Households, farms and small shops need a cheap padlock for gates, shutters, trunks and cupboards. This is a round padlock with a U-shaped shackle and a flat key. It comes with three keys. It hangs outdoors in the rain, is used daily by people who never service it, and is handled with cold or wet fingers.

The closed shackle goes through a hasp and staple that are already on the door. Thieves will pull on it, pry it sideways, saw it and try other keys, so nothing on the outside may be open to a screwdriver. Water that gets in must be able to get out, and the visible case must stay bright without paint.

We sell it as size 40 under the trade standard, which fixes the body width, the least shackle thickness and the pull.

| Need | Target or limit |
|---|---|
| Yearly volume | 300,000 locks, three keys each |
| Body width (size 40) | 40 mm |
| Body thickness | at most 18 mm |
| Closed height | at most 85 mm |
| Shackle thickness (size 40) | at least 5 mm |
| Staple hole to pass | 6.5 mm |
| Clear opening inside the closed shackle | at least 14 mm wide, 27 mm high |
| Mass with three keys | at most 120 g |
| Pull on the locked shackle (size 40) | 1,470 N (150 kgf), stays shut |
| Push on the top of the shackle, front to back | 150 N, no lasting bend |
| Shackle sawn through once | neither half pulls out |
| Open shackle | swings aside clear of the body |
| Different keys | at least 5,000 |
| Key with one cut 0.5 mm wrong | does not open |
| Forced turn on the key | 0.3 N·m, key not twisted |

# The design

**What the limits leave me**

Three demands shape this lock: 1,470 N on the shackle, a hold on both legs so that one saw cut frees nothing, and 5,000 keys inside 18 mm of thickness.

I look first at a solid body with a pin cylinder. A brass disc of 40 × 18 mm weighs 1,257 mm² × 18 mm × 8.5 g/cm³ = 192 g before boring, against 120 g for everything. Aluminium would meet the mass, but every body would have to be bored for its cylinder and bolts. At 300,000 a year I prefer a drawn shell around a stack of flat pressings, and flat pressings suit a lever lock.

With five lever heights and six levers there are 5⁶ = 15,625 codes. For a reason given below, each code must contain the highest step, which leaves 15,625 − 4⁶ = 11,529. Five levers would leave only 3,125 − 1,024 = 2,101, so six it is. From the back the stack is: case 1.0, rivet heads 0.6, base plate 1.0, two bolts 3.0, six spacers and levers 7.2, float 0.4, cover 1.0 and face 1.6. That makes 15.8 mm, and the rim brings it to 16.2.

**Holding both legs**

The shackle is 5.6 mm rod with its legs at 22 mm centres. It passes the 6.5 mm staple hole and leaves 16.4 mm between the legs. It is bent from 16MnCr5, notched and drilled, then case-hardened and chromed.

One sliding plate could hold both legs if both its noses pointed the same way. The heel's nose would then work from outside the leg, and with its backing it would reach about 16.5 mm from the centre line when open. The round case has that width only below y = 9.4 mm, nearly 6 mm lower than I want the bolts. So I use two bolts that move apart to lock, each with its nose in a notch on the inside of a leg.

The key drives the main bolt, which holds the toe, by 3.5 mm. A second talon below the key could drive the other bolt, but the bit sweeps to 16.4 mm below the centre and the wall is at 19, which is too tight for a bolt rail. Instead a small link on a pivot reverses the motion and draws the second bolt 3.0 mm. Both noses enter their legs by 1.8 mm.

The bolts have no springs. There is no spring latch to push back with a shim, but the user has to lock with the key.

**Where 1,470 N goes**

Each bolt's head is bent forward and lies under a shelf bent up from the base plate. A pull lifts the head 0.1 mm to the shelf. The guide slots leave 0.125 mm below the pins, so the shelf takes the load first. Once it bends 0.025 mm the pins share it, and I still have to work out how much. The shelf's ends then bear on the case wall after about 0.25 mm.

If the legs share evenly, each nose carries 735 N about 1.4 mm outside the shelf's end. The main bolt's nose is 3.95 mm wide and 1.5 thick: 735 × 1.4 / 1.48 mm³ ≈ 700 MPa. Soft C45 would bend, so both bolts are hardened and tempered to 48 HRC after bending.

The case wall is the weak link. I estimate that it begins to yield at about 700 N if nothing backs it between the legs. At the full pull the lock should stay shut, with about 0.2 mm of set in the wall and 0.5 mm in the shelf. A thicker wall would help, but the cover is already 37.8 mm across in a 38 mm bore. I keep 1.0 mm for now.

A push on the bow works on a long lever. At 150 N, with 37 mm above the case's holes and 16 mm below them, the heel presses its inner guide with 150 × 37 / 16 ≈ 350 N. That guide is a 1.5 mm plate riveted into both base plate and cover.

**Six levers and a stump**

The main bolt carries a stump of 1.4 × 2 mm that stands through a window in every lever. Each window has two pockets joined by a 2.3 mm gate. The levers are 0.8 mm brass, which doesn't rust on its pivot, and each has a stainless wire spring that presses it down on the key guide's barrel. The spacers are 0.4 mm stainless and stand still, so that a lever doesn't drag its neighbour.

The key's steps are 1 mm apart and lift the levers by 3.8, 7.4, 11.1, 14.8 or 18.6°. The gate allows 0.15 mm either way at its far end, 13.4 mm from the pivot, about 0.6°. A cut that is 0.5 mm wrong turns its lever by 0.5 / 15.2 rad = 1.9°, and with the parts centred the stump is blocked. The lever's belly is an arc about the key's axis, so the gate stands still while the bolt moves.

An unsprung bolt can creep until its stump meets a lever, and the bit might then strike the talon's horn instead of entering. In the three highest levers I narrow the first pocket above the gate. The highest one leaves only 0.14 mm of creep, which is why every code needs one.

**Key and keyhole**

The key is 2 mm S355, nickelled, with seven steps: the one nearest the tip throws the bolt and six lift levers. Ten newtons at the bolt takes 10 N × 6.8 mm = 0.07 N·m. The key turns in a brass guide whose slot has a rib, so a 2 mm blade without the matching groove doesn't enter. The tip bottoms in a well in the base plate, which puts each step under its own lever.

**Making and closing it**

Case and face are stainless 430, drawn and polished. Plating would crack when the rim is curled. Base plate, cover, bolts, link, levers and spacers come from press tools, and each lever height needs its own die. Pins and stump are cold headed and left soft for riveting. The guide is turned, slotted and broached. I buy the split ring and the 1.5 × 8 mm spring pin that stops the heel.

The stump is riveted into its bolt and a spring staked into each lever. Pins and heel guide are riveted into the base plate. Then come second bolt, link, main bolt, spacers and levers in code order, and the key guide. The cover is riveted on and the keys are tried. The works go into the case, keyed by two dimples. A key draws the bolts back, the shackle goes in, and the spring pin is driven through a hole in the cover. Last, the face is laid on and the rim curled over it, so no fastener shows.

**Against the brief**

- **Size: met.** Body 40 mm, thickness 16.2 (limit 18), closed height 75.8 (85), shackle 5.6 (5), opening 16.4 × 30.2 mm (14 × 27). The rod passes the staple hole with 0.9 mm to spare.
- **Mass: met,** at 100 g calculated against 120.
- **Volume: not shown.** 300,000 locks need 1.8 million levers a year; press and assembly times, and the cost, still have to be worked out.
- **Pull: to be tested.** I expect it to stay shut, but with the lasting dent above unless the case is backed between the legs. The buyer has yet to say whether that dent is allowed; if not, the wall must grow and the cover shrink.
- **Push: to be tested.** Before that I must work out the stress in the notched heel, the guide's rivets and the case's holes, for sideways prying too.
- **One saw cut: to be tested,** as a sawn half loads one bolt alone. The brief names no force for this, so I must ask: at 1,470 N one nose would see about 1,400 MPa, near yield. Each leg has its own bolt. With about 0.2 mm of creep, lever play included, and 0.15 of leg play the toe keeps 1.8 − 0.2 − 0.15 = 1.45 mm; I estimate 1.3 at the heel.
- **Open shackle: met.** The toe rises 9 mm and passes the case by about 2.6 mm, or 2.2 with the leg tilted in its holes.
- **Different keys: met,** with 11,529 codes against 5,000.
- **One cut 0.5 mm wrong: to be tested.** With the parts centred the stump overlaps the fence by about 0.27 mm, but the bolt's play in its slots can take 0.125 of that, and the stump's corners are rounded. The 0.145 mm left is less than their 0.2 mm radius, so a low lever may ride up: the corners must be sharper.
- **Forced key: to be tested.** I expect twisting from about 0.5 N·m.
- **Rain: to be tested.** Nothing is sealed; a 2 mm hole at the bottom drains the case, and stainless, brass and plating protect all parts but the spring pin, which is only oiled. Grease isn't specified yet.
- **Daily use: not shown.** It needs a number of cycles from the buyer, then a wear test, with cold, wet fingers on the key.

I also accept that there are no false gates against picking, that the heel stops on its chamfer against the case wall, and that the key stalls if the shackle is pushed down with its toe outside the body.

design.py (build123d, millimetres) builds the pieces and their assembly, and ends with product, the parts list, where each made piece names the folder of its shop programs. Its other words: bodies: what moves as one, the first standing still; joins: how the copies of a body hold; joints: a tree, each at 0 in the pose drawn; after: joints that move first; holds_by: the pair that keeps a setting, or hand, or load; loose: taken away before the rest moves; flexible: thin and springy; stops: copies that meet at the end of a range; followers: pushed along until they touch; springs: their two ends; order: each copy with the way it comes from, and how far; show: about six seconds of the product at work; stands: false if it is held, hung or bolted down; slack: loose by nature, but captive; beside: lies by the product; pushed: stays until it is moved on; in_place: wound, tied or threaded where it sits; yearly: how many are made in a year; spec: the ratings, loads, sizes and flows of such a product; turn: leaves its place by turning.

FILE: design.py
"""Round 40 mm lever padlock with a long shackle, bolted on both legs, and three keys on a ring."""
from math import acos, asin, atan2, degrees, hypot, radians, sqrt, tan

from build123d import *

# The lock's pieces are drawn as seen from the keyhole: x right, y up from the body's centre, z forward from its back.

# Case
BODY_D, WALL = 40, 1
CORNER_R = 2  # inside, between back and wall
DIMPLES, DIMPLE_D, DIMPLE_H = ((-10, -8), (10, -8)), 3.4, 1.2  # cones in the back that key the base plate; D: their flat top
DRAIN_D = 2
FACE_D, FACE_T, FACE_R = 37.8, 0.8, 1.6  # FACE_R: the face plate's turned-down edge
LUG_W, LUG_L = 4, 0.8  # on that edge: they key the face plate to the cover
RIM_CURL = 50  # degrees that the rim is curled over that edge
KEY_Y = -9.5  # the key's axis
KEYHOLE_D, KEYHOLE_W, KEYHOLE_L = 6.5, 2.8, 7.7

# Shackle
ROD_D, LEG_X, BOW_Y, ROD_CHAMFER = 5.6, 11, 42, 0.6
LEG_HOLE_D, SHACKLE_Z = 5.9, 8.7
TOE_Y, HEEL_Y, LIFT = 12, -13.6, 9  # ends of the legs, and the stroke
NOTCH_DEPTH, NOTCH_PLAY, NOTCH_SLOPE = 2, 0.35, 48  # the upper shoulder slopes, to slide into the cup's hole
STOP_D, STOP_L, STOP_WALL, STOP_CHAMFER, STOP_SLOT = 1.5, 8, 0.3, 0.35, 0.18  # spring pin ISO 8752, closed from 1.75 to its hole

# Layers from the back: two bolts, then a spacer and a lever for each step, all of strip rolled to +-0.02
PLAY, END_FLOAT = 0.05, 0.4
RIVET_H, BASE_T, BOLT_T, SPACER_T, LEVER_T, COVER_T = 0.6, 1, 1.5, 0.4, 0.8, 1
CODE = (4.8, 6.8, 3.8, 2.8, 3.8, 5.8)  # the key's lever steps from its axis, tip first
LAYER_PLAY = END_FLOAT / (2 * len(CODE) + 3)
PITCH = SPACER_T + LEVER_T + 2 * LAYER_PLAY
BASE_Z = WALL + RIVET_H
DECK_Z = BASE_Z + BASE_T
WELL_Z = DECK_Z - RIVET_H  # the floor of the base plate's well, on which the key's tip bottoms
SECOND_Z = DECK_Z + LAYER_PLAY
MAIN_Z = SECOND_Z + BOLT_T + LAYER_PLAY
SPACER_Z = MAIN_Z + BOLT_T + LAYER_PLAY
LEVER_Z = SPACER_Z + SPACER_T + LAYER_PLAY
COVER_Z = SPACER_Z + len(CODE) * PITCH
SEAT_Z = COVER_Z + COVER_T
FACE_Z = SEAT_Z + FACE_R

# Base plate, heel guide and pins
BASE_D, BASE_BEND_R = 36, 0.8
SHELF_Y, SHELF_W, SHELF_TENON = 16.5, 15.8, 6  # flanges are placed by the middle of the sheet
FOOT_Y, FOOT_W = -17.7, 6
FLANGES = ((0, SHELF_W, SHELF_Y, 1), (0, FOOT_W, FOOT_Y, -1))  # x, width, y, the edge it rises from
HEEL_GUIDE_Y, HEEL_GUIDE_W, HEEL_GUIDE_T, HEEL_GUIDE_TENON, HEEL_GUIDE_HEAD = 0, 9, 1.5, 5, 6.4
PIN_D, TENON_D, TENON_HOLE_D, RIVET_D, PIN_PLAY = 2.5, 1.8, 1.9, 2.8, 0.15
LEAD_IN = 0.4  # on each tenon, before it is riveted
THROW, HEEL_THROW, STUMP_X, STUMP_Y = 3.5, 3, -0.5, 0.5  # the bolts' travel with every part centred, and where the stump stands locked
STUMP_MID = (STUMP_X + THROW / 2, STUMP_Y)
LEVER_PIN, SPRING_PIN, LINK_PIN, GUIDE_PIN = (-11.5, STUMP_Y), (-7.7, 8), (STUMP_MID[0], 5.1), (10.3, 7.5)
SHORT_PIN_L = 2.9
STOP_Y = HEEL_GUIDE_Y - HEEL_GUIDE_T / 2 - STOP_D / 2 - LIFT

# Bolts, stump and link
BOLT_BEND_R = 1.5 * BOLT_T
SLOT_PLAY, SHELF_PLAY = 0.25, 0.1  # a pulled bolt floats up to the shelf before it bears on its pins
HEAD_X, NOSE_X, NOSE_R, HEAD_REACH = 3.4, 10, 0.5, 12.4  # a head's inner edge, and its nose
HEAD_Y = SHELF_Y - BASE_T / 2 - SHELF_PLAY - BOLT_T / 2
HEADS = {side: (side * (SHELF_W / 2 + HEAD_X) / 2, SHELF_W / 2 - HEAD_X, HEAD_Y, 1) for side in (-1, 1)}
BOLT_TOP = HEAD_Y - BOLT_T / 2 - BOLT_BEND_R
TALON_W, TALON_TOP, TALON_R = 6, -2.35, 2  # the notch that the key drives; its round horns let the bit in if the bolt has crept
BOLT_END_X, BOLT_CORNER_R = 4.5, 1
STUMP_W, STUMP_H, STUMP_R, STUMP_HEAD_D, STUMP_HEAD_H = 1.4, 2, 0.2, 2.8, 1.4
STUMP_SEAT_R, EARS_W, EARS_H = 0.4, 2.8, 0.3  # its square seat in the bolt, and the ears that are riveted from it
LINK_HUB_R, PRONG_L, NECK_FILLET, KNOB_D, KNOB_TOP, LINK_PLAY = 3, 1.2, 0.6, 2.6, 0.7, 0.1
JAW_Y, JAW_TOP = 8.4, 10.3  # the second bolt's notch for the link's knob
LINK_RISE = LINK_PIN[1] - STUMP_Y
LINK_ARM = hypot(THROW / 2, LINK_RISE)
KNOB_ARM = LINK_ARM * HEEL_THROW / THROW
LINK_LEAN = degrees(atan2(THROW / 2, LINK_RISE))

# Levers, spacers and springs
LEVER_R, HUB_R = 17.4, 2.7
GATE, FENCE, POCKET_W = 2.3, 1.25, 2.2  # at each end the stump is about 0.4 past the fence; key and bolt lose 0.2 of that in their play
POCKET_SHIFT = 0.8  # of the second pocket's arc, so that a long fence is wider at its root
TAPER_SHIFT, TAPER_ANGLE = 1.6, 17  # of the arc that narrows the first pocket high above the gate, so that the locked bolt can't creep
OVERLIFT, DWELL = 3.5, (31, 41)  # degrees; DWELL: the belly's arc toward the pivot and away from it
KEY_SAG = 0.05  # half the key's play: the springs push it back, so the bellies are set out that much nearer
KEY_SPAN = Vector(0, KEY_Y) - Vector(LEVER_PIN)
WIRE_D, LOOP_R, SPRING_LEG, SPRING_PRELOAD = 0.4, 4, 9, 8
SLIT_FROM, SLIT_TO, LIP_W = 1.5, 4, 1.2
SPRING_SPAN = Vector(SPRING_PIN) - Vector(LEVER_PIN)
SPRING_ANGLE = degrees(atan2(SPRING_SPAN.Y, SPRING_SPAN.X) - asin((LOOP_R + (PIN_D + WIRE_D) / 2) / SPRING_SPAN.length))

# Key guide
GUIDE_D, GUIDE_CHAMFER = 5.4, 0.2
FLANGE_D, BARREL_D, JOURNAL_L, JOURNAL_PLAY = 7.6, 3.8, 1.5, 0.1
GUIDE_Z, FLANGE_Z, SHOULDER_Z, NOSE_Z = WELL_Z + PLAY, COVER_Z + 3 * PLAY, FACE_Z - FACE_T - 3 * PLAY, FACE_Z - 2 * PLAY
KEYWAY_W, KEYWAY_TOP, WARD_W, WARD_H = 2.2, 1.05, 0.8, 0.4

# Key, from its eye
KEY_T = 2
KEY_L, SHANK_W, SHANK_OFF = 30.5, 3.4, 0.7  # SHANK_OFF: from the key's axis to the shank's middle
EYE_D, CROWN_R, LOBE_R, LOBE_Y, NECK_Y, NECK_R = 4.4, 4.2, 3.9, -4, -11.5, 4
BORDER, FIELD_DEPTH, EYE_CHAMFER = 0.7, 0.2, 0.3
GROOVE_W, GROOVE_DEPTH, GROOVE_Y = 1.2, 0.4, -13
BOLT_STEP, TIP_L, TIP_R = 6.8, 2, 0.3
CUT_PLAY, BIT_PLAY = 0.1, 0.1  # left between a step and the next lever however both float, and under the cover
RING_D, RING_WIRE, RING_TURNS = 12, 0.7, 1.9

BUNCH_AT, BUNCH_YAW, KEY_GAP, KEY_STAGGER, FAN = (57.2, 34, KEY_L), -10, 0.1, 0.4, (18, -6, -29)
RING_OFF, RING_LEAN, RING_TWIST, RING_SPIN = 4.4, 40, 28, 190
SPARE_SWING = -50


def swept(step):
    """The radius that the corners of a key's step sweep."""
    return hypot(step, KEY_T / 2)


def lift_of(step):
    """Degrees that a step raises its lever from the key guide's barrel, on which all levers rest."""
    return 2 * degrees(asin((swept(step) - KEY_SAG - BARREL_D / 2) / (2 * KEY_SPAN.length)))


def talon_edge():
    """The main bolt's lower edge, where the key's last step leaves the talon's horn just as the throw ends."""
    return KEY_Y + sqrt((swept(BOLT_STEP) + TALON_R) ** 2 - (TALON_R + (THROW + TALON_W) / 2) ** 2) - TALON_R


def key_range():
    """Turned back, the bit meets the corner of the locked bolt; turned on, the edge of the open one."""
    edge = talon_edge() - KEY_Y
    corner = Vector(BOLT_END_X - BOLT_CORNER_R, edge + BOLT_CORNER_R)
    back = atan2(corner.X, corner.Y) + asin((BOLT_CORNER_R + KEY_T / 2) / corner.length)
    on = acos(edge / swept(BOLT_STEP)) + atan2(KEY_T / 2, BOLT_STEP)
    return [degrees(back) - 180, 540 - degrees(on)]


def polar(r, angle):
    return Vector(r, 0).rotate(Axis.Z, angle)


def corners(sketch, *points):
    return [sketch.vertices().sort_by_distance(p)[0] for p in points]


def flange(x, width, y, way, reach, t, r):
    """A flange bent forward from a plate's upper (way 1) or lower edge, with the middle of its sheet at y."""
    with BuildPart() as part:
        with BuildSketch(Plane.YZ.offset(x)):
            with BuildLine():
                FilletPolyline((y - way * (r + t), t / 2), (y, t / 2), (y, reach), radius=r + t / 2)
            trace(line_width=t)
        extrude(amount=width / 2, both=True)
    return part.part


def keyhole(d):
    with BuildSketch() as hole:
        with Locations((0, KEY_Y)):
            Circle(d / 2)
        with Locations((0, KEY_Y - KEYHOLE_L / 2)):
            SlotOverall(KEYHOLE_L, KEYHOLE_W, rotation=90)
    return hole.sketch


def mortise(x, y, width, t):
    with BuildSketch() as hole:
        with Locations((x, y)):
            Rectangle(width + PIN_PLAY, t + PIN_PLAY)
    return hole.sketch


def dimples(z):
    """The cones under the back's outer (z = 0) or inner face (z = WALL)."""
    top = DIMPLE_D / 2 - (WALL - z) * tan(radians(45 / 2))
    with BuildPart() as cones:
        with Locations([(x, y, z) for x, y in DIMPLES]):
            Cone(top + DIMPLE_H, top, DIMPLE_H, align=(Align.CENTER, Align.CENTER, Align.MIN))
    return cones.part


def make_body_cup(open_height=None):
    r = BODY_D / 2
    with BuildPart() as cup:
        with BuildSketch(Plane.XZ):
            with BuildLine():
                top = open_height or SEAT_Z - (r - WALL - FACE_D / 2) / tan(radians(RIM_CURL))
                FilletPolyline((0, 0), (r, 0), (r, top), radius=CORNER_R + WALL)
                FilletPolyline((0, WALL), (r - WALL, WALL), (r - WALL, top), radius=CORNER_R)
                Line((0, 0), (0, WALL))
                if open_height:
                    Line((r, top), (r - WALL, top))
                else:
                    outer, inner = (CenterArc((r - WALL - FACE_R, top), a, 0, RIM_CURL) for a in (FACE_R + WALL, FACE_R))
                    TangentArc(outer @ 1, inner @ 1, tangent=outer % 1)
            make_face()
        revolve(axis=Axis.Z)
        add(dimples(WALL))
        add(dimples(0), mode=Mode.SUBTRACT)
        with BuildSketch(Plane.XZ):
            with Locations((-LEG_X, SHACKLE_Z), (LEG_X, SHACKLE_Z)):
                Circle(LEG_HOLE_D / 2)
        extrude(amount=-r, mode=Mode.SUBTRACT)
        with BuildSketch(Plane.XZ):
            with Locations((0, SHACKLE_Z)):
                Circle(DRAIN_D / 2)
        extrude(amount=r, mode=Mode.SUBTRACT)
    return cup.part


def make_face_plate():
    """Its edge stands on the cover. The trim leaves it up to 0.1 longer than drawn, and the curl presses it home and clamps the works."""
    r = FACE_D / 2
    with BuildPart() as plate:
        with BuildSketch(Plane.XZ):
            with BuildLine():
                outer, inner = (CenterArc((r - FACE_R, 0), a, 0, 90) for a in (FACE_R, FACE_R - FACE_T))
                Polyline(outer @ 1, (0, FACE_R), (0, FACE_R - FACE_T), inner @ 1)
                Polyline(outer @ 0, (r, -LUG_L), (r - FACE_T, -LUG_L), inner @ 0)
            make_face()
        revolve(axis=Axis.Z)
        with BuildSketch(Plane.XY.offset(PLAY)):
            Rectangle(BODY_D, BODY_D)
            Rectangle(BODY_D, LUG_W, mode=Mode.SUBTRACT)
        extrude(amount=-LUG_L - PLAY, mode=Mode.SUBTRACT)
        extrude(keyhole(KEYHOLE_D), FACE_R, mode=Mode.SUBTRACT)
    return plate.part


def notches():
    """The cut inside both legs, about the middle of the bolts' noses: square below, where it takes the pull, and sloped above."""
    root, slope = LEG_X - ROD_D / 2 + NOTCH_DEPTH, polar(2 * NOTCH_DEPTH, 180 - NOTCH_SLOPE)
    side = [(root, -BOLT_T / 2 - NOTCH_PLAY), (root, BOLT_T / 2 + PLAY), (root + slope.X, BOLT_T / 2 + PLAY + slope.Y)]
    with BuildSketch() as cut:
        Polygon(*side, *[(-x, y) for x, y in side[::-1]], align=None)
    return cut.sketch


def make_shackle():
    with BuildPart() as shackle:
        with BuildLine() as path:
            Line((LEG_X, HEEL_Y), (LEG_X, BOW_Y))
            CenterArc((0, BOW_Y), LEG_X, 0, 180)
            Line((-LEG_X, BOW_Y), (-LEG_X, TOE_Y))
        with BuildSketch(path.line ^ 0):
            Circle(ROD_D / 2)
        sweep()
        chamfer([e for f in shackle.faces().filter_by(GeomType.PLANE) for e in f.edges()], ROD_CHAMFER)
        with BuildSketch():  # a notch inside each leg, and the heel stop's hole
            with Locations((0, HEAD_Y)):
                add(notches())
            with Locations((LEG_X, STOP_Y)):
                Circle(STOP_D / 2)
        extrude(amount=ROD_D, both=True, mode=Mode.SUBTRACT)
    return shackle.part


def make_heel_stop():
    with BuildPart() as pin:
        Cylinder(STOP_D / 2, STOP_L)
        chamfer(pin.edges().filter_by(GeomType.CIRCLE), STOP_CHAMFER, STOP_WALL / 2)
        Cylinder(STOP_D / 2 - STOP_WALL, STOP_L, mode=Mode.SUBTRACT)
        with Locations((0, -STOP_D / 2)):
            Box(STOP_SLOT, STOP_D, STOP_L, mode=Mode.SUBTRACT)
    return pin.part


def make_base_plate():
    """Carries the pins. The shelf backs the bolts' heads against the cup's wall, and with the foot it carries the cover.
    The half-sheared well is the key guide's rear bearing and the key's stop; its peg stands on the cup's back."""
    bend, reach = BASE_BEND_R + BASE_T / 2, COVER_Z - BASE_Z
    with BuildPart() as plate:
        with BuildSketch():
            Circle(BASE_D / 2)
            with Locations((0, (SHELF_Y + FOOT_Y) / 2)):
                Rectangle(BASE_D + 1, SHELF_Y - FOOT_Y - 2 * bend, mode=Mode.INTERSECT)
            with Locations(LEVER_PIN, SPRING_PIN, LINK_PIN, GUIDE_PIN):
                Circle(TENON_HOLE_D / 2, mode=Mode.SUBTRACT)
            with Locations(*DIMPLES):
                Circle(DIMPLE_D / 2 + DIMPLE_H - RIVET_H + PLAY, mode=Mode.SUBTRACT)
            add(mortise(LEG_X, HEEL_GUIDE_Y, HEEL_GUIDE_TENON, HEEL_GUIDE_T), mode=Mode.SUBTRACT)
        extrude(amount=BASE_T)
        for z, mode in ((0, Mode.ADD), (BASE_T, Mode.SUBTRACT)):
            with Locations((0, KEY_Y, z - RIVET_H / 2)):
                Cylinder((GUIDE_D + JOURNAL_PLAY) / 2, RIVET_H, mode=mode)
        for row in FLANGES:
            add(flange(*row, reach, BASE_T, BASE_BEND_R))
        with Locations((0, SHELF_Y, reach + (COVER_T + LEAD_IN) / 2)):
            Box(SHELF_TENON, BASE_T, COVER_T + LEAD_IN)
        chamfer(plate.edges().filter_by(Axis.Y).group_by(Axis.Z)[-1], LEAD_IN)
    return plate.part


def make_heel_guide(head_w=HEEL_GUIDE_HEAD):
    """Guides the heel, and the heel stop strikes it. Riveted through base plate and cover, it shares a push on the shackle between them."""
    head_h = RIVET_H * HEEL_GUIDE_HEAD / head_w
    with BuildPart() as guide:
        with BuildSketch() as outline:
            with Locations((0, (DECK_Z + COVER_Z) / 2 - SHACKLE_Z)):
                RectangleRounded(HEEL_GUIDE_W, COVER_Z - DECK_Z, HEEL_GUIDE_T / 3)
                Rectangle(HEEL_GUIDE_TENON, SEAT_Z - BASE_Z)
            with Locations((0, BASE_Z - head_h / 2 - SHACKLE_Z), (0, SEAT_Z + head_h / 2 - SHACKLE_Z)):
                Rectangle(head_w, head_h)
            ends = outline.vertices().group_by(Axis.Y)
            chamfer(ends[0] + ends[-1], LEAD_IN)
            Circle(LEG_HOLE_D / 2, mode=Mode.SUBTRACT)
        extrude(amount=HEEL_GUIDE_T)
    return guide.part


def make_cover_plate():
    with BuildPart() as plate:
        with BuildSketch():
            Circle(FACE_D / 2)
            add(keyhole(FLANGE_D + JOURNAL_PLAY), mode=Mode.SUBTRACT)
            with Locations(LEVER_PIN, SPRING_PIN):
                Circle(TENON_HOLE_D / 2, mode=Mode.SUBTRACT)
            add(mortise(0, SHELF_Y, SHELF_TENON, BASE_T), mode=Mode.SUBTRACT)
            add(mortise(LEG_X, HEEL_GUIDE_Y, HEEL_GUIDE_TENON, HEEL_GUIDE_T), mode=Mode.SUBTRACT)
            for side in (-1, 1):  # for the face plate's lugs
                add(mortise(side * FACE_D / 2, 0, 2 * (FACE_T + LEAD_IN / 2), LUG_W), mode=Mode.SUBTRACT)
            with Locations(STUMP_MID):  # steadies the stump's tip
                RectangleRounded(THROW + 2 * STUMP_W, GATE, COVER_T / 2, mode=Mode.SUBTRACT)
            with Locations((LEG_X, STOP_Y)):  # the heel stop is driven in through this
                Circle(STOP_D, mode=Mode.SUBTRACT)
        extrude(amount=COVER_T)
    return plate.part


def shoulder_pin(length, plates):
    """A pin with a tenon riveted through a plate of each thickness: the first behind it, the second in front."""
    with BuildPart() as pin:
        Cylinder(PIN_D / 2, length, align=(Align.CENTER, Align.CENTER, Align.MIN))
        for end, t in zip((Plane.YX, Plane.XY.offset(length)), plates):
            with BuildSketch(end):
                Circle(TENON_D / 2)
            extrude(amount=t)
            with BuildSketch(end.offset(t)):
                Circle(RIVET_D / 2)
            extrude(amount=RIVET_H)
            fillet(pin.edges().group_by(Axis(end.origin, end.z_dir))[-1], 0.6 * RIVET_H)
    return pin.part


def make_long_pin():
    return shoulder_pin(COVER_Z - DECK_Z, (BASE_T, COVER_T))


def make_short_pin():
    return shoulder_pin(SHORT_PIN_L, (BASE_T,))


def bolt(outline, pins, side, throw, z):
    """A bolt as it stands locked: a plate with a slot on each pin, and a bent head whose nose points to that side.
    The nose begins right after the bend, so the heel's reaches behind the leg's axis and can't enter a notch that is swung aside."""
    nose = BOLT_T + BOLT_BEND_R + NOSE_R + PLAY
    with BuildPart() as part:
        with BuildSketch():
            add(outline)
            with Locations([(x + side * throw / 2, y) for x, y in pins]):
                SlotCenterToCenter(throw, PIN_D + SLOT_PLAY, mode=Mode.SUBTRACT)
        extrude(amount=BOLT_T)
        add(flange(*HEADS[side], HEAD_REACH - z, BOLT_T, BOLT_BEND_R))
        with Locations((side * (HEAD_X + NOSE_X) / 2, HEAD_Y, nose)):
            Box(NOSE_X - HEAD_X, BOLT_T, HEAD_REACH - z - nose, align=(Align.CENTER, Align.CENTER, Align.MIN))
        fillet(part.edges().filter_by(Axis.Y).sort_by_distance((side * SHELF_W / 2, HEAD_Y, nose))[0], NOSE_R)
    return part.part


def make_main_bolt():
    """Holds the toe, and carries the stump and the talon."""
    left, right, edge, top = -(THROW + TALON_W) / 2, (TALON_W - THROW) / 2, talon_edge(), TOE_Y - 0.8
    talon = [(left, edge), (left, TALON_TOP), (right, TALON_TOP), (right, edge)]
    root = (-SHELF_W / 2, top)
    rounded = [(-13, top), (-18.2, 3.3), (-18.2, -2), (-14, edge),
               (BOLT_END_X, edge), (BOLT_END_X, -2.5), (2.5, -0.8), (2.5, 1.4), (BOLT_END_X, 3.1), (BOLT_END_X, 8.5)]
    with BuildSketch() as outline:
        Polygon(root, *rounded[:4], *talon, *rounded[4:], (-HEAD_X, BOLT_TOP), (-SHELF_W / 2, BOLT_TOP), align=None)
        fillet(corners(outline, *rounded), BOLT_CORNER_R)
        fillet(corners(outline, *talon[::3]), TALON_R)
        fillet(corners(outline, root, *talon[1:3]), BOLT_T / 2)
        with Locations((STUMP_X, STUMP_Y)):
            RectangleRounded(STUMP_H + PLAY, STUMP_H + PLAY, STUMP_SEAT_R, mode=Mode.SUBTRACT)
    return bolt(outline.sketch, (LEVER_PIN, SPRING_PIN, LINK_PIN), -1, THROW, MAIN_Z)


def make_second_bolt():
    """Holds the heel. It arches over the link, whose knob stands in its jaw."""
    left, right = (LINK_PIN[0] + HEEL_THROW / 2 + s * (KNOB_D + LINK_PLAY) / 2 for s in (-1, 1))
    jaw = [(left, JAW_Y), (left, JAW_TOP), (right, JAW_TOP), (right, JAW_Y)]
    rounded = [(-9, BOLT_TOP), (-14.8, 3), (-14.8, -2.7), (-5.6, -2.7), (-1, JAW_Y), (5.9, JAW_Y), (8.8, 4.3), (16.5, 4.3), (16.5, 9), (13, BOLT_TOP)]
    with BuildSketch() as outline:
        Polygon(*rounded[:5], *jaw, *rounded[5:], align=None)
        fillet(corners(outline, *jaw), 0.5)
        fillet(corners(outline, *rounded), 1.5)
    return bolt(outline.sketch, (LEVER_PIN, SPRING_PIN, GUIDE_PIN), 1, HEEL_THROW, SECOND_Z)

def make_stump(ears_w=EARS_W):
    """The shank stands through the levers; the head drives the link.
    The square seat between them is riveted over the bolt's front as two ears, which run in the first spacer's window."""
    ears_h = EARS_H * (EARS_W - STUMP_W) / (ears_w - STUMP_W)
    with BuildPart() as stump:
        with BuildSketch():
            Circle(STUMP_HEAD_D / 2)
        extrude(amount=-STUMP_HEAD_H)
        for width, r, start, end in ((STUMP_H, STUMP_SEAT_R, 0, BOLT_T), (ears_w, STUMP_SEAT_R, BOLT_T, BOLT_T + ears_h), (STUMP_W, STUMP_R, 0, SEAT_Z - MAIN_Z)):
            with BuildSketch(Plane.XY.offset(start)):
                RectangleRounded(width, STUMP_H, r)
            extrude(amount=end - start)
    return stump.part


def make_link():
    """Reverses the throw: the stump's head runs in its fork, and its knob in the second bolt's jaw."""
    with BuildPart() as link:
        with BuildSketch() as outline:
            Circle(LINK_HUB_R)
            Rectangle(2 * LINK_HUB_R, LINK_ARM + PRONG_L, align=(Align.CENTER, Align.MAX))
            with Locations((0, KNOB_ARM)):
                Circle(KNOB_D / 2)
            fillet(outline.vertices().sort_by_distance((0, LINK_HUB_R))[:2], NECK_FILLET)
            with Locations((0, KNOB_ARM + KNOB_TOP)):
                Rectangle(KNOB_D, KNOB_D, align=(Align.CENTER, Align.MIN), mode=Mode.SUBTRACT)
            with Locations((0, PIN_PLAY - LINK_RISE - LINK_ARM / 2)):
                SlotCenterToCenter(LINK_ARM, STUMP_HEAD_D + LINK_PLAY, rotation=90, mode=Mode.SUBTRACT)
            fillet(outline.vertices().group_by(Axis.Y)[0], 0.5)
            Circle((PIN_D + LINK_PLAY) / 2, mode=Mode.SUBTRACT)
        extrude(amount=BOLT_T)
    return link.part


def make_spacer():
    """Stands still on both long pins. It keeps each lever clear of its neighbour's step, and each spring in its layer."""
    with BuildPart() as spacer:
        with BuildSketch() as outline:
            Polygon((-14.5, -2.2), (6, -2.2), (6, 4.5), (-6, 10.5), (-9.5, 10.5), (-14.5, 3), align=None)
            fillet(outline.vertices(), 1.5)
            with Locations(LEVER_PIN, SPRING_PIN):
                Circle((PIN_D + PIN_PLAY) / 2, mode=Mode.SUBTRACT)
            with Locations(STUMP_MID):
                RectangleRounded(THROW + EARS_W + 2 * SLOT_PLAY, STUMP_H + 2 * SLOT_PLAY, STUMP_SEAT_R, mode=Mode.SUBTRACT)
        extrude(amount=SPACER_T)
    return spacer.part


def make_lever(step, slit=0):
    """The lever for one step of the key, at rest, staked shut over its spring; with slit, as it is before that.
    Belly and gate are set out as lifted, and turned back."""
    r, lift, fence = swept(step) - KEY_SAG, lift_of(step), STUMP_MID[0] - LEVER_PIN[0]
    left, crown, right = ((KEY_SPAN + polar(r, 90 + a)).rotate(Axis.Z, -lift) for a in (DWELL[0], 0, -DWELL[1]))
    ramp, roof = right + polar(7, -lift), WIRE_D / 2 - LOOP_R
    lip = [(SLIT_FROM, roof), (SLIT_FROM, roof - slit - LIP_W), (SLIT_TO, roof - slit - LIP_W), (SLIT_TO + 1.5, roof - LIP_W)]
    with BuildSketch() as first_pocket:
        Circle(fence - FENCE / 2)
        with Locations(polar(TAPER_SHIFT, TAPER_ANGLE - lift - 90)):
            Circle(fence - FENCE / 2, mode=Mode.INTERSECT)
    with BuildSketch() as window:
        Circle(fence + FENCE / 2 + POCKET_W)
        with Locations(polar(POCKET_SHIFT, 90 - lift)):
            Circle(fence + FENCE / 2, mode=Mode.SUBTRACT)
        add(first_pocket.sketch)
        Circle(fence - FENCE / 2 - POCKET_W, mode=Mode.SUBTRACT)
        floor = [Vector(x, -GATE / 2).rotate(Axis.Z, -lift - OVERLIFT) for x in (0, LEVER_R)]
        Polygon((0, GATE / 2), *floor, (LEVER_R, GATE / 2), align=None, mode=Mode.INTERSECT)
        with Locations(polar(fence, -lift)):
            Rectangle(FENCE + POCKET_W, GATE, rotation=-lift)
    with BuildPart() as lever:
        with BuildSketch() as outline:
            with BuildLine():
                Polyline(right, ramp, (ramp.X, HUB_R), (0, HUB_R), (0, -HUB_R), *lip, left)
                ThreePointArc(left, crown, right)
            make_face()
            Circle(HUB_R)
            Circle(LEVER_R, mode=Mode.INTERSECT)
            fillet([v for v in outline.vertices() if abs(Vector(v).length - LEVER_R) < 1e-3 and abs(v.Y) > 1], LEVER_T / 2)
            fillet(corners(outline, left), LEVER_T / 2)
            Circle((PIN_D + PIN_PLAY) / 2, mode=Mode.SUBTRACT)
            add(window.sketch, mode=Mode.SUBTRACT)
            if slit:
                with Locations((0, roof)):
                    Rectangle(SLIT_TO, slit, align=(Align.MIN, Align.MAX), mode=Mode.SUBTRACT)
        extrude(amount=LEVER_T)
        if not slit:
            with Locations((SLIT_TO / 2, -LOOP_R, LEVER_T / 2)):
                Cylinder(WIRE_D / 2, SLIT_TO, rotation=(0, 90, 0), mode=Mode.SUBTRACT)
    return lever.part


def make_lever_spring():
    """Its tail is staked in the lever's slit; it loops round the hub and bears under the spring pin."""
    with BuildPart() as spring:
        with BuildLine() as path:
            Line((SLIT_TO, -LOOP_R), (0, -LOOP_R))
            loop = CenterArc((0, 0), LOOP_R, -90, SPRING_ANGLE - 180)
            PolarLine(loop @ 1, SPRING_LEG, SPRING_ANGLE)
        with BuildSketch(path.line ^ 0):
            Circle(WIRE_D / 2)
        sweep()
    return spring.part


def keyway():
    """The guide's slot, with the ward that runs in the key's groove."""
    with BuildSketch() as slot:
        with Locations((0, KEYWAY_TOP)):
            Rectangle(KEYWAY_W, KEYWAY_TOP + FLANGE_D / 2 + 0.5, align=(Align.CENTER, Align.MAX))
        with Locations(((WARD_H - KEYWAY_W) / 2, -SHANK_OFF)):
            Rectangle(WARD_H, WARD_W, mode=Mode.SUBTRACT)
    return slot.sketch


def make_key_guide():
    """Its journal turns in the base plate's well, and its flange in the cover, trapped behind the face.
    The levers rest on the barrel, and hold the keyway where the key left it."""
    with BuildPart() as guide:
        for d, start, end in ((GUIDE_D, GUIDE_Z, GUIDE_Z + JOURNAL_L), (BARREL_D, GUIDE_Z, FLANGE_Z), (FLANGE_D, FLANGE_Z, SHOULDER_Z), (GUIDE_D, SHOULDER_Z, NOSE_Z)):
            with BuildSketch(Plane.XY.offset(start - GUIDE_Z)):
                Circle(d / 2)
            extrude(amount=end - start)
            if end > FLANGE_Z:
                chamfer(guide.edges().sort_by(Axis.Z)[-1], GUIDE_CHAMFER)
        extrude(keyway(), FACE_Z, both=True, mode=Mode.SUBTRACT)
    return guide.part


def key_cuts():
    """The bit from its tip: (from y, to y, x) for each step. The higher of two steps stays clear of the other's lever,
    whether the pack lies forward and the key is home, or the pack lies back and the key is drawn against the cover."""
    steps, tip = (BOLT_STEP, *CODE), -KEY_L - WELL_Z
    spacers = [DECK_Z + 2 * BOLT_T + k * (SPACER_T + LEVER_T) for k in range(len(CODE))]
    between = [z + END_FLOAT + CUT_PLAY if b > a else z + SPACER_T - BIT_PLAY - CUT_PLAY for z, a, b in zip(spacers, steps, CODE)]
    lines = [WELL_Z + TIP_L, *between, COVER_Z - BIT_PLAY]
    return [(tip + a, tip + b, step - SHANK_OFF) for a, b, step in zip(lines, lines[1:], steps)]


def key_bow():
    """Crown, lobes and shank."""
    with BuildSketch() as bow:
        with BuildLine():
            neck = Vector(SHANK_W / 2, NECK_Y)
            span = neck - (LOBE_R, LOBE_Y)
            start = degrees(atan2(span.Y, span.X) + acos(LOBE_R / span.length))
            lobe = CenterArc((LOBE_R, LOBE_Y), LOBE_R, start, 120 - start)
            FilletPolyline(lobe @ 0, neck, (SHANK_W / 2, -KEY_L), radius=NECK_R)
            Line(lobe @ 1, (0, 0))
            mirror(about=Plane.YZ)
            Line((-SHANK_W / 2, -KEY_L), (SHANK_W / 2, -KEY_L))
        make_face()
        Circle(CROWN_R)
    return bow.sketch


def key_field():
    """The sunk field of the bow, inside its border."""
    with BuildSketch() as field:
        add(key_bow())
        offset(amount=-BORDER)
        split(bisect_by=Plane.XZ.offset(-NECK_Y), keep=Keep.BOTTOM)
    return field.sketch


def key_relief():
    """What is coined into the key: a field on each side of the bow with the eye's chamfer, and the groove for the ward."""
    with BuildPart() as relief:
        with BuildSketch():
            add(key_field())
        extrude(amount=FIELD_DEPTH)
        with Locations((0, 0, FIELD_DEPTH + EYE_CHAMFER / 2)):
            Cone(EYE_D / 2 + EYE_CHAMFER, EYE_D / 2, EYE_CHAMFER)
        mirror(about=Plane.XY.offset(KEY_T / 2))
        with Locations((0, GROOVE_Y, KEY_T)):
            Box(GROOVE_W, KEY_L + GROOVE_Y + 1, GROOVE_DEPTH, align=(Align.CENTER, Align.MAX, Align.MAX))
    return relief.part


def key_outline(cuts):
    with BuildSketch() as outline:
        add(key_bow())
        fillet(outline.vertices().group_by(Axis.Y)[0], TIP_R)
        Polygon((0, cuts[0][0]), *[(x, y) for a, b, x in cuts for y in (a, b)], (0, cuts[-1][1]), align=None)
        Circle(EYE_D / 2, mode=Mode.SUBTRACT)
    return outline.sketch


def make_key():
    with BuildPart() as key:
        extrude(key_outline(key_cuts()), KEY_T, dir=(0, 0, 1))
        add(key_relief(), mode=Mode.SUBTRACT)
    return key.part


def make_split_ring():
    pitch = RING_WIRE + 0.02
    with BuildPart() as ring:
        with BuildLine() as coil:
            Helix(pitch, pitch * RING_TURNS, (RING_D - RING_WIRE) / 2, center=(0, 0, -pitch * RING_TURNS / 2))
        with BuildSketch(coil.line ^ 0):
            Circle(RING_WIRE / 2)
        sweep(is_frenet=True)
    return ring.part


LOCK = Pos(0, SHACKLE_Z, BODY_D / 2) * Rot(90, 0, 0)
BUNCH = Pos(BUNCH_AT) * Rot(0, 0, BUNCH_YAW) * Rot(90, 0, 0)
EYES = [BUNCH * Pos(polar(k * KEY_STAGGER, -RING_LEAN)) * Pos(0, 0, -k * (KEY_T + KEY_GAP)) for k in (-1, 0, 1)]
KEYS = [eye * Rot(0, 0, a) * Rot(0, flip, 0) * Pos(0, 0, -KEY_T / 2) for eye, a, flip in zip(EYES, FAN, (0, 180, 180))]
RING = BUNCH * Rot(0, 0, -RING_LEAN) * Pos(0, RING_OFF) * Rot(0, 90 - RING_TWIST, 0) * Rot(0, 0, RING_SPIN)
LEVERS = ["Lever " + "ABCDE"[sorted(set(CODE)).index(step)] for step in CODE]


def at(xy, z):
    return LOCK * Pos(*xy, z)


def spot(xy, z):
    return list(at(xy, z).position)


def carry(start, end):
    """The turn about an axis, and the slide along y, that take a piece from one place to another."""
    move = end * start.inverse()
    turned = [(e, (move * Pos(e)).position - move.position) for e in (Vector(1, 0, 0), Vector(0, 1, 0), Vector(0, 0, 1))]
    axis = sum((a.cross(b) for a, b in turned), Vector()).normalized()
    angle = acos((sum(a.dot(b) for a, b in turned) - 1) / 2)
    slide = move.position.dot(axis) / axis.Y
    across = move.position - (0, slide, 0)
    return list((across + axis.cross(across) / tan(angle / 2)) / 2), list(axis), degrees(angle), slide


if __name__ == "__main__":
    long_pin, short_pin, spacer, spring, key = make_long_pin(), make_short_pin(), make_spacer(), make_lever_spring(), make_key()
    levers = [at(LEVER_PIN, LEVER_Z + k * PITCH) * make_lever(step) for k, step in enumerate(CODE)]
    assembly = Compound(children=[
        LOCK * make_body_cup(),  # Body cup-1
        at((0, 0), SEAT_Z) * make_face_plate(),  # Face plate-1
        at((0, 0), SHACKLE_Z) * make_shackle(),  # Shackle-1
        at((LEG_X, STOP_Y), SHACKLE_Z) * make_heel_stop(),  # Heel stop-1
        at((0, 0), BASE_Z) * make_base_plate(),  # Base plate-1
        at((LEG_X, HEEL_GUIDE_Y + HEEL_GUIDE_T / 2), SHACKLE_Z) * Rot(90, 0, 0) * make_heel_guide(),  # Heel guide-1
        at((0, 0), COVER_Z) * make_cover_plate(),  # Cover plate-1
        *[at(p, DECK_Z) * long_pin for p in (LEVER_PIN, SPRING_PIN)],  # Long pin
        *[at(p, DECK_Z) * short_pin for p in (LINK_PIN, GUIDE_PIN)],  # Short pin
        at((0, 0), MAIN_Z) * make_main_bolt(),  # Main bolt-1
        at((STUMP_X, STUMP_Y), MAIN_Z) * make_stump(),  # Stump-1
        at((0, 0), SECOND_Z) * make_second_bolt(),  # Second bolt-1
        at(LINK_PIN, SECOND_Z) * Rot(0, 0, -LINK_LEAN) * make_link(),  # Link-1
        *[at((0, 0), SPACER_Z + k * PITCH) * spacer for k in range(len(CODE))],  # Spacer
        levers[0],  # Lever C-1
        levers[1],  # Lever E-1
        levers[2],  # Lever B-1
        levers[3],  # Lever A-1
        levers[4],  # Lever B-2
        levers[5],  # Lever D-1
        *[at(LEVER_PIN, LEVER_Z + k * PITCH + LEVER_T / 2) * spring for k in range(len(CODE))],  # Lever spring
        at((0, KEY_Y), GUIDE_Z) * make_key_guide(),  # Key guide-1
        *[place * key for place in KEYS],  # Key
        RING * make_split_ring(),  # Split ring-1
    ])


KEY_HOME = at((0, KEY_Y - SHANK_OFF), WELL_Z + KEY_L) * Rot(0, 0, -90) * Rot(90, 0, 0) * Pos(0, 0, -KEY_T / 2)
CARRY_AT, CARRY_AXIS, CARRY_TURN, CARRY_SLIDE = carry(KEYS[0], KEY_HOME)
CARRY_OUT = CARRY_SLIDE - FACE_Z
LEVER_COPIES = [f"{name}-{LEVERS[:k + 1].count(name)}" for k, name in enumerate(LEVERS)]
FRONT, BACK, UP, RIGHT = [0, -1, 0], [0, 1, 0], [0, 0, 1], [1, 0, 0]
CASE_STEEL, BOLT_STEEL, STAINLESS = "case-hardening steel 16MnCr5", "steel C45", "stainless steel 430"
KEY_RANGE = key_range()
LEVER_MIDDLES = [LEVER_Z + k * PITCH + LEVER_T / 2 for k in range(len(CODE))]
SPRING_TAIL, SPRING_TIP = (tuple(Vector(LEVER_PIN) + end)[:2] for end in (Vector(SLIT_TO, -LOOP_R), Vector(SPRING_LEG, LOOP_R).rotate(Axis.Z, SPRING_ANGLE)))
SPARES_ASIDE = {"spare 1": SPARE_SWING, "spare 2": SPARE_SWING}
KEY_IN = {"bunch.turn": CARRY_TURN, "bunch.slide": CARRY_SLIDE, **SPARES_ASIDE}


def made(name, material, finish, **more):
    return {name: {"folder": name.lower().replace(" ", "_"), "material": material, "finish": finish, **more}}


product = {
    "name": "Round 40 mm long-shackle lever padlock",
    "yearly": 300000,
    "pieces": {
        **made("Body cup", STAINLESS, "polished stainless steel", set=True),
        **made("Face plate", STAINLESS, "polished stainless steel"),
        **made("Shackle", CASE_STEEL, "chrome"),
        **made("Base plate", "steel DC01", "zinc steel"),
        **made("Heel guide", "steel DC01", "zinc steel", set=True),
        **made("Cover plate", "structural steel S355", "zinc steel"),
        **made("Long pin", "cold-heading steel C10C", "zinc steel", set=True),
        **made("Short pin", "cold-heading steel C10C", "zinc steel", set=True),
        **made("Main bolt", BOLT_STEEL, "zinc steel"),
        **made("Second bolt", BOLT_STEEL, "zinc steel"),
        **made("Stump", "bolt steel 23MnB4", "zinc steel", set=True),
        **made("Link", CASE_STEEL, "zinc steel"),
        **{k: v for name in sorted(set(LEVERS)) for k, v in made(name, "brass C260", "brass", set=True).items()},
        **made("Spacer", STAINLESS, "stainless steel"),
        **made("Lever spring", "stainless spring steel 301", "stainless steel", flexible=True),
        **made("Key guide", "brass C360", "brass"),
        **made("Key", "structural steel S355", "nickel"),
        "Heel stop": {"bought": "slotted spring pin ISO 8752 1.5 x 8, heavy duty, 1.58 kN", "material": "spring steel", "finish": "oiled spring steel", "grams": 0.066, "flexible": True},
        "Split ring": {"bought": "split key ring 12, round wire 0.7", "material": "spring steel, nickel plated", "finish": "nickel", "grams": 0.2},
    },
    "bodies": {
        "case": ["Body cup-1"],
        "shackle": ["Shackle-1", "Heel stop-1"],
        "main bolt": ["Main bolt-1", "Stump-1"],
        "second bolt": ["Second bolt-1"],
        "link": ["Link-1"],
        **{f"lever {k}": [copy, f"Lever spring-{k}"] for k, copy in enumerate(LEVER_COPIES, 1)},
        "guide": ["Key guide-1"],
        "key": ["Key-1", "Split ring-1"],
        "spare 1": ["Key-2"],
        "spare 2": ["Key-3"],
    },
    "joins": [
        ["Body cup-1", "Face plate-1", "crimp"],
        *[[f"{kind} pin-{k}", "Base plate-1", "stake"] for kind in ("Long", "Short") for k in (1, 2)],
        *[[f"Long pin-{k}", "Cover plate-1", "stake"] for k in (1, 2)],
        *[["Heel guide-1", plate, "stake"] for plate in ("Base plate-1", "Cover plate-1")],
        ["Stump-1", "Main bolt-1", "stake"],
        ["Heel stop-1", "Shackle-1", "press"],
        *[[copy, f"Lever spring-{k}", "stake"] for k, copy in enumerate(LEVER_COPIES, 1)],
        ["Split ring-1", "Key-1", "linked"],  # it runs through all three eyes
    ],
    "joints": [
        {"name": "key", "type": "hinge", "on": "case", "moves": "guide", "at": spot((0, KEY_Y), COVER_Z), "axis": BACK, "range": KEY_RANGE, "after": KEY_IN,
         "holds_by": ["Lever A-1", "Key guide-1"]},
        {"name": "bunch", "type": "turn-slide", "on": "guide", "moves": "key", "at": CARRY_AT, "axis": BACK, "about": CARRY_AXIS,
         "range": {"slide": [CARRY_OUT, 0], "turn": [0, CARRY_TURN]}, "after": {"bunch.slide": CARRY_OUT}, "loose": True},
        *[{"name": f"spare {k}", "type": "hinge", "on": "key", "moves": f"spare {k}",
           "at": list(EYES[k].position), "axis": list(BUNCH.z_axis.direction), "slack": True} for k in (1, 2)],
        *[{"name": f"lever {k + 1}", "type": "hinge", "on": "case", "moves": f"lever {k + 1}",
           "at": spot(LEVER_PIN, LEVER_MIDDLES[k]), "axis": FRONT, "range": [0, lift_of(step) + OVERLIFT]} for k, step in enumerate(CODE)],
        {"name": "main bolt", "type": "slide", "on": "case", "moves": "main bolt", "at": spot(LEVER_PIN, MAIN_Z), "axis": RIGHT, "range": [0, THROW + SLOT_PLAY / 2]},
        {"name": "link", "type": "hinge", "on": "case", "moves": "link", "at": spot(LINK_PIN, SECOND_Z + BOLT_T / 2), "axis": FRONT, "range": [0, 2 * LINK_LEAN]},
        {"name": "second bolt", "type": "slide", "on": "case", "moves": "second bolt", "at": spot(LEVER_PIN, SECOND_Z), "axis": RIGHT, "range": [-HEEL_THROW, 0]},
        {"name": "shackle", "type": "turn-slide", "on": "case", "moves": "shackle", "at": spot((LEG_X, HEEL_GUIDE_Y), SHACKLE_Z), "axis": UP,
         "range": {"slide": [0, LIFT], "turn": [-180, 180]}, "after": {**KEY_IN, "key": 360, "shackle.slide": LIFT}, "holds_by": "hand"},
    ],
    "stops": [
        *[{"joint": "key", "at": end, "between": ["Key-1", "Main bolt-1"]} for end in KEY_RANGE],
        {"joint": "shackle.slide", "at": LIFT, "between": ["Heel stop-1", "Heel guide-1"]},
        {"joint": "shackle.slide", "at": 0, "between": ["Shackle-1", "Body cup-1"]},
    ],
    "followers": [
        {"joint": "main bolt", "between": ["Main bolt-1", "Key-1"], "pushed": True},
        {"joint": "link", "between": ["Link-1", "Stump-1"], "pushed": True},
        {"joint": "second bolt", "between": ["Second bolt-1", "Link-1"], "pushed": True},
        *[{"joint": f"lever {k}", "between": [copy, "Key-1"], "toward": -1} for k, copy in enumerate(LEVER_COPIES, 1)],
    ],
    "springs": [{"copy": f"Lever spring-{k + 1}", "from": [f"lever {k + 1}", spot(SPRING_TAIL, z)], "to": ["case", spot(SPRING_TIP, z)]} for k, z in enumerate(LEVER_MIDDLES)],
    "order": [
        {"put": ["Body cup-1"]},
        {"group": "bolt", "steps": [{"put": ["Main bolt-1"]}, {"put": ["Stump-1"], "from": BACK, "travel": 12}]},
        *[{"group": f"lever {k}", "steps": [{"put": [copy]}, {"put": [f"Lever spring-{k}"], "from": FRONT, "travel": 2}]} for k, copy in enumerate(LEVER_COPIES, 1)],
        # The works are riveted on an anvil and tried with their keys before they go into the cup
        {"group": "works", "steps": [
            {"put": ["Base plate-1"]},
            {"put": ["Long pin-1", "Long pin-2", "Short pin-1", "Short pin-2", "Heel guide-1"], "from": FRONT, "travel": 15},
            *[{"put": [copy], "from": FRONT, "travel": 15} for copy in ("Second bolt-1", "Link-1", "@bolt")],
            *[{"put": [copy], "from": FRONT, "travel": 15} for k in range(1, len(CODE) + 1) for copy in (f"Spacer-{k}", f"@lever {k}")],
            {"put": ["Key guide-1"], "path": [[0, -RIVET_H, 0], [-2, 0, -2], [0, -16, 0]]},
            {"put": ["Cover plate-1"], "from": FRONT, "travel": 5}]},
        {"put": ["@works"], "from": FRONT, "travel": 20},
        # The key draws both bolts back for the shackle
        {"put": ["Shackle-1"], "from": UP, "travel": 36},
        {"put": ["Heel stop-1"], "from": FRONT, "travel": 15},
        {"put": ["Face plate-1"], "from": FRONT, "travel": 5},
        # The keys are held side by side while the ring is wound through them
        *[{"put": [f"Key-{k}"], "from": FRONT, "travel": 10} for k in (3, 2, 1)],
        {"put": ["Split ring-1"], "in_place": "threaded"},
    ],

    "show": [
        {"move": {"bunch.slide": CARRY_OUT, **SPARES_ASIDE}, "seconds": 0.6},
        {"move": {"bunch.turn": CARRY_TURN}, "seconds": 0.8},
        {"move": {"bunch.slide": CARRY_SLIDE}, "seconds": 0.8},
        {"move": {"key": 360}, "seconds": 2},
        {"move": {"shackle.slide": LIFT}, "seconds": 0.7},
        {"move": {"shackle.turn": -150}, "seconds": 1.2},
    ],
    "spec": {
        "work": [{"drive": "key", "by": "finger", "out": "main bolt", "travel": THROW, "newtons": 10}],
        # The pull is a proof load, with the case held by a saddle between the legs, right over the shelf
        "loads": [{"on": "Shackle-1", "newtons": 1470, "way": UP, "at": spot((0, BOW_Y + LEG_X - ROD_D / 2), SHACKLE_Z)},
                  {"on": "Shackle-1", "newtons": 150, "way": BACK, "at": spot((0, BOW_Y + LEG_X), SHACKLE_Z + ROD_D / 2)},
                  {"joint": "key", "newton_metres": 0.3}],
        "grams": 100,
    },
    "stands": False,
    "beside": ["Key-1", "Key-2", "Key-3", "Split ring-1"],
}
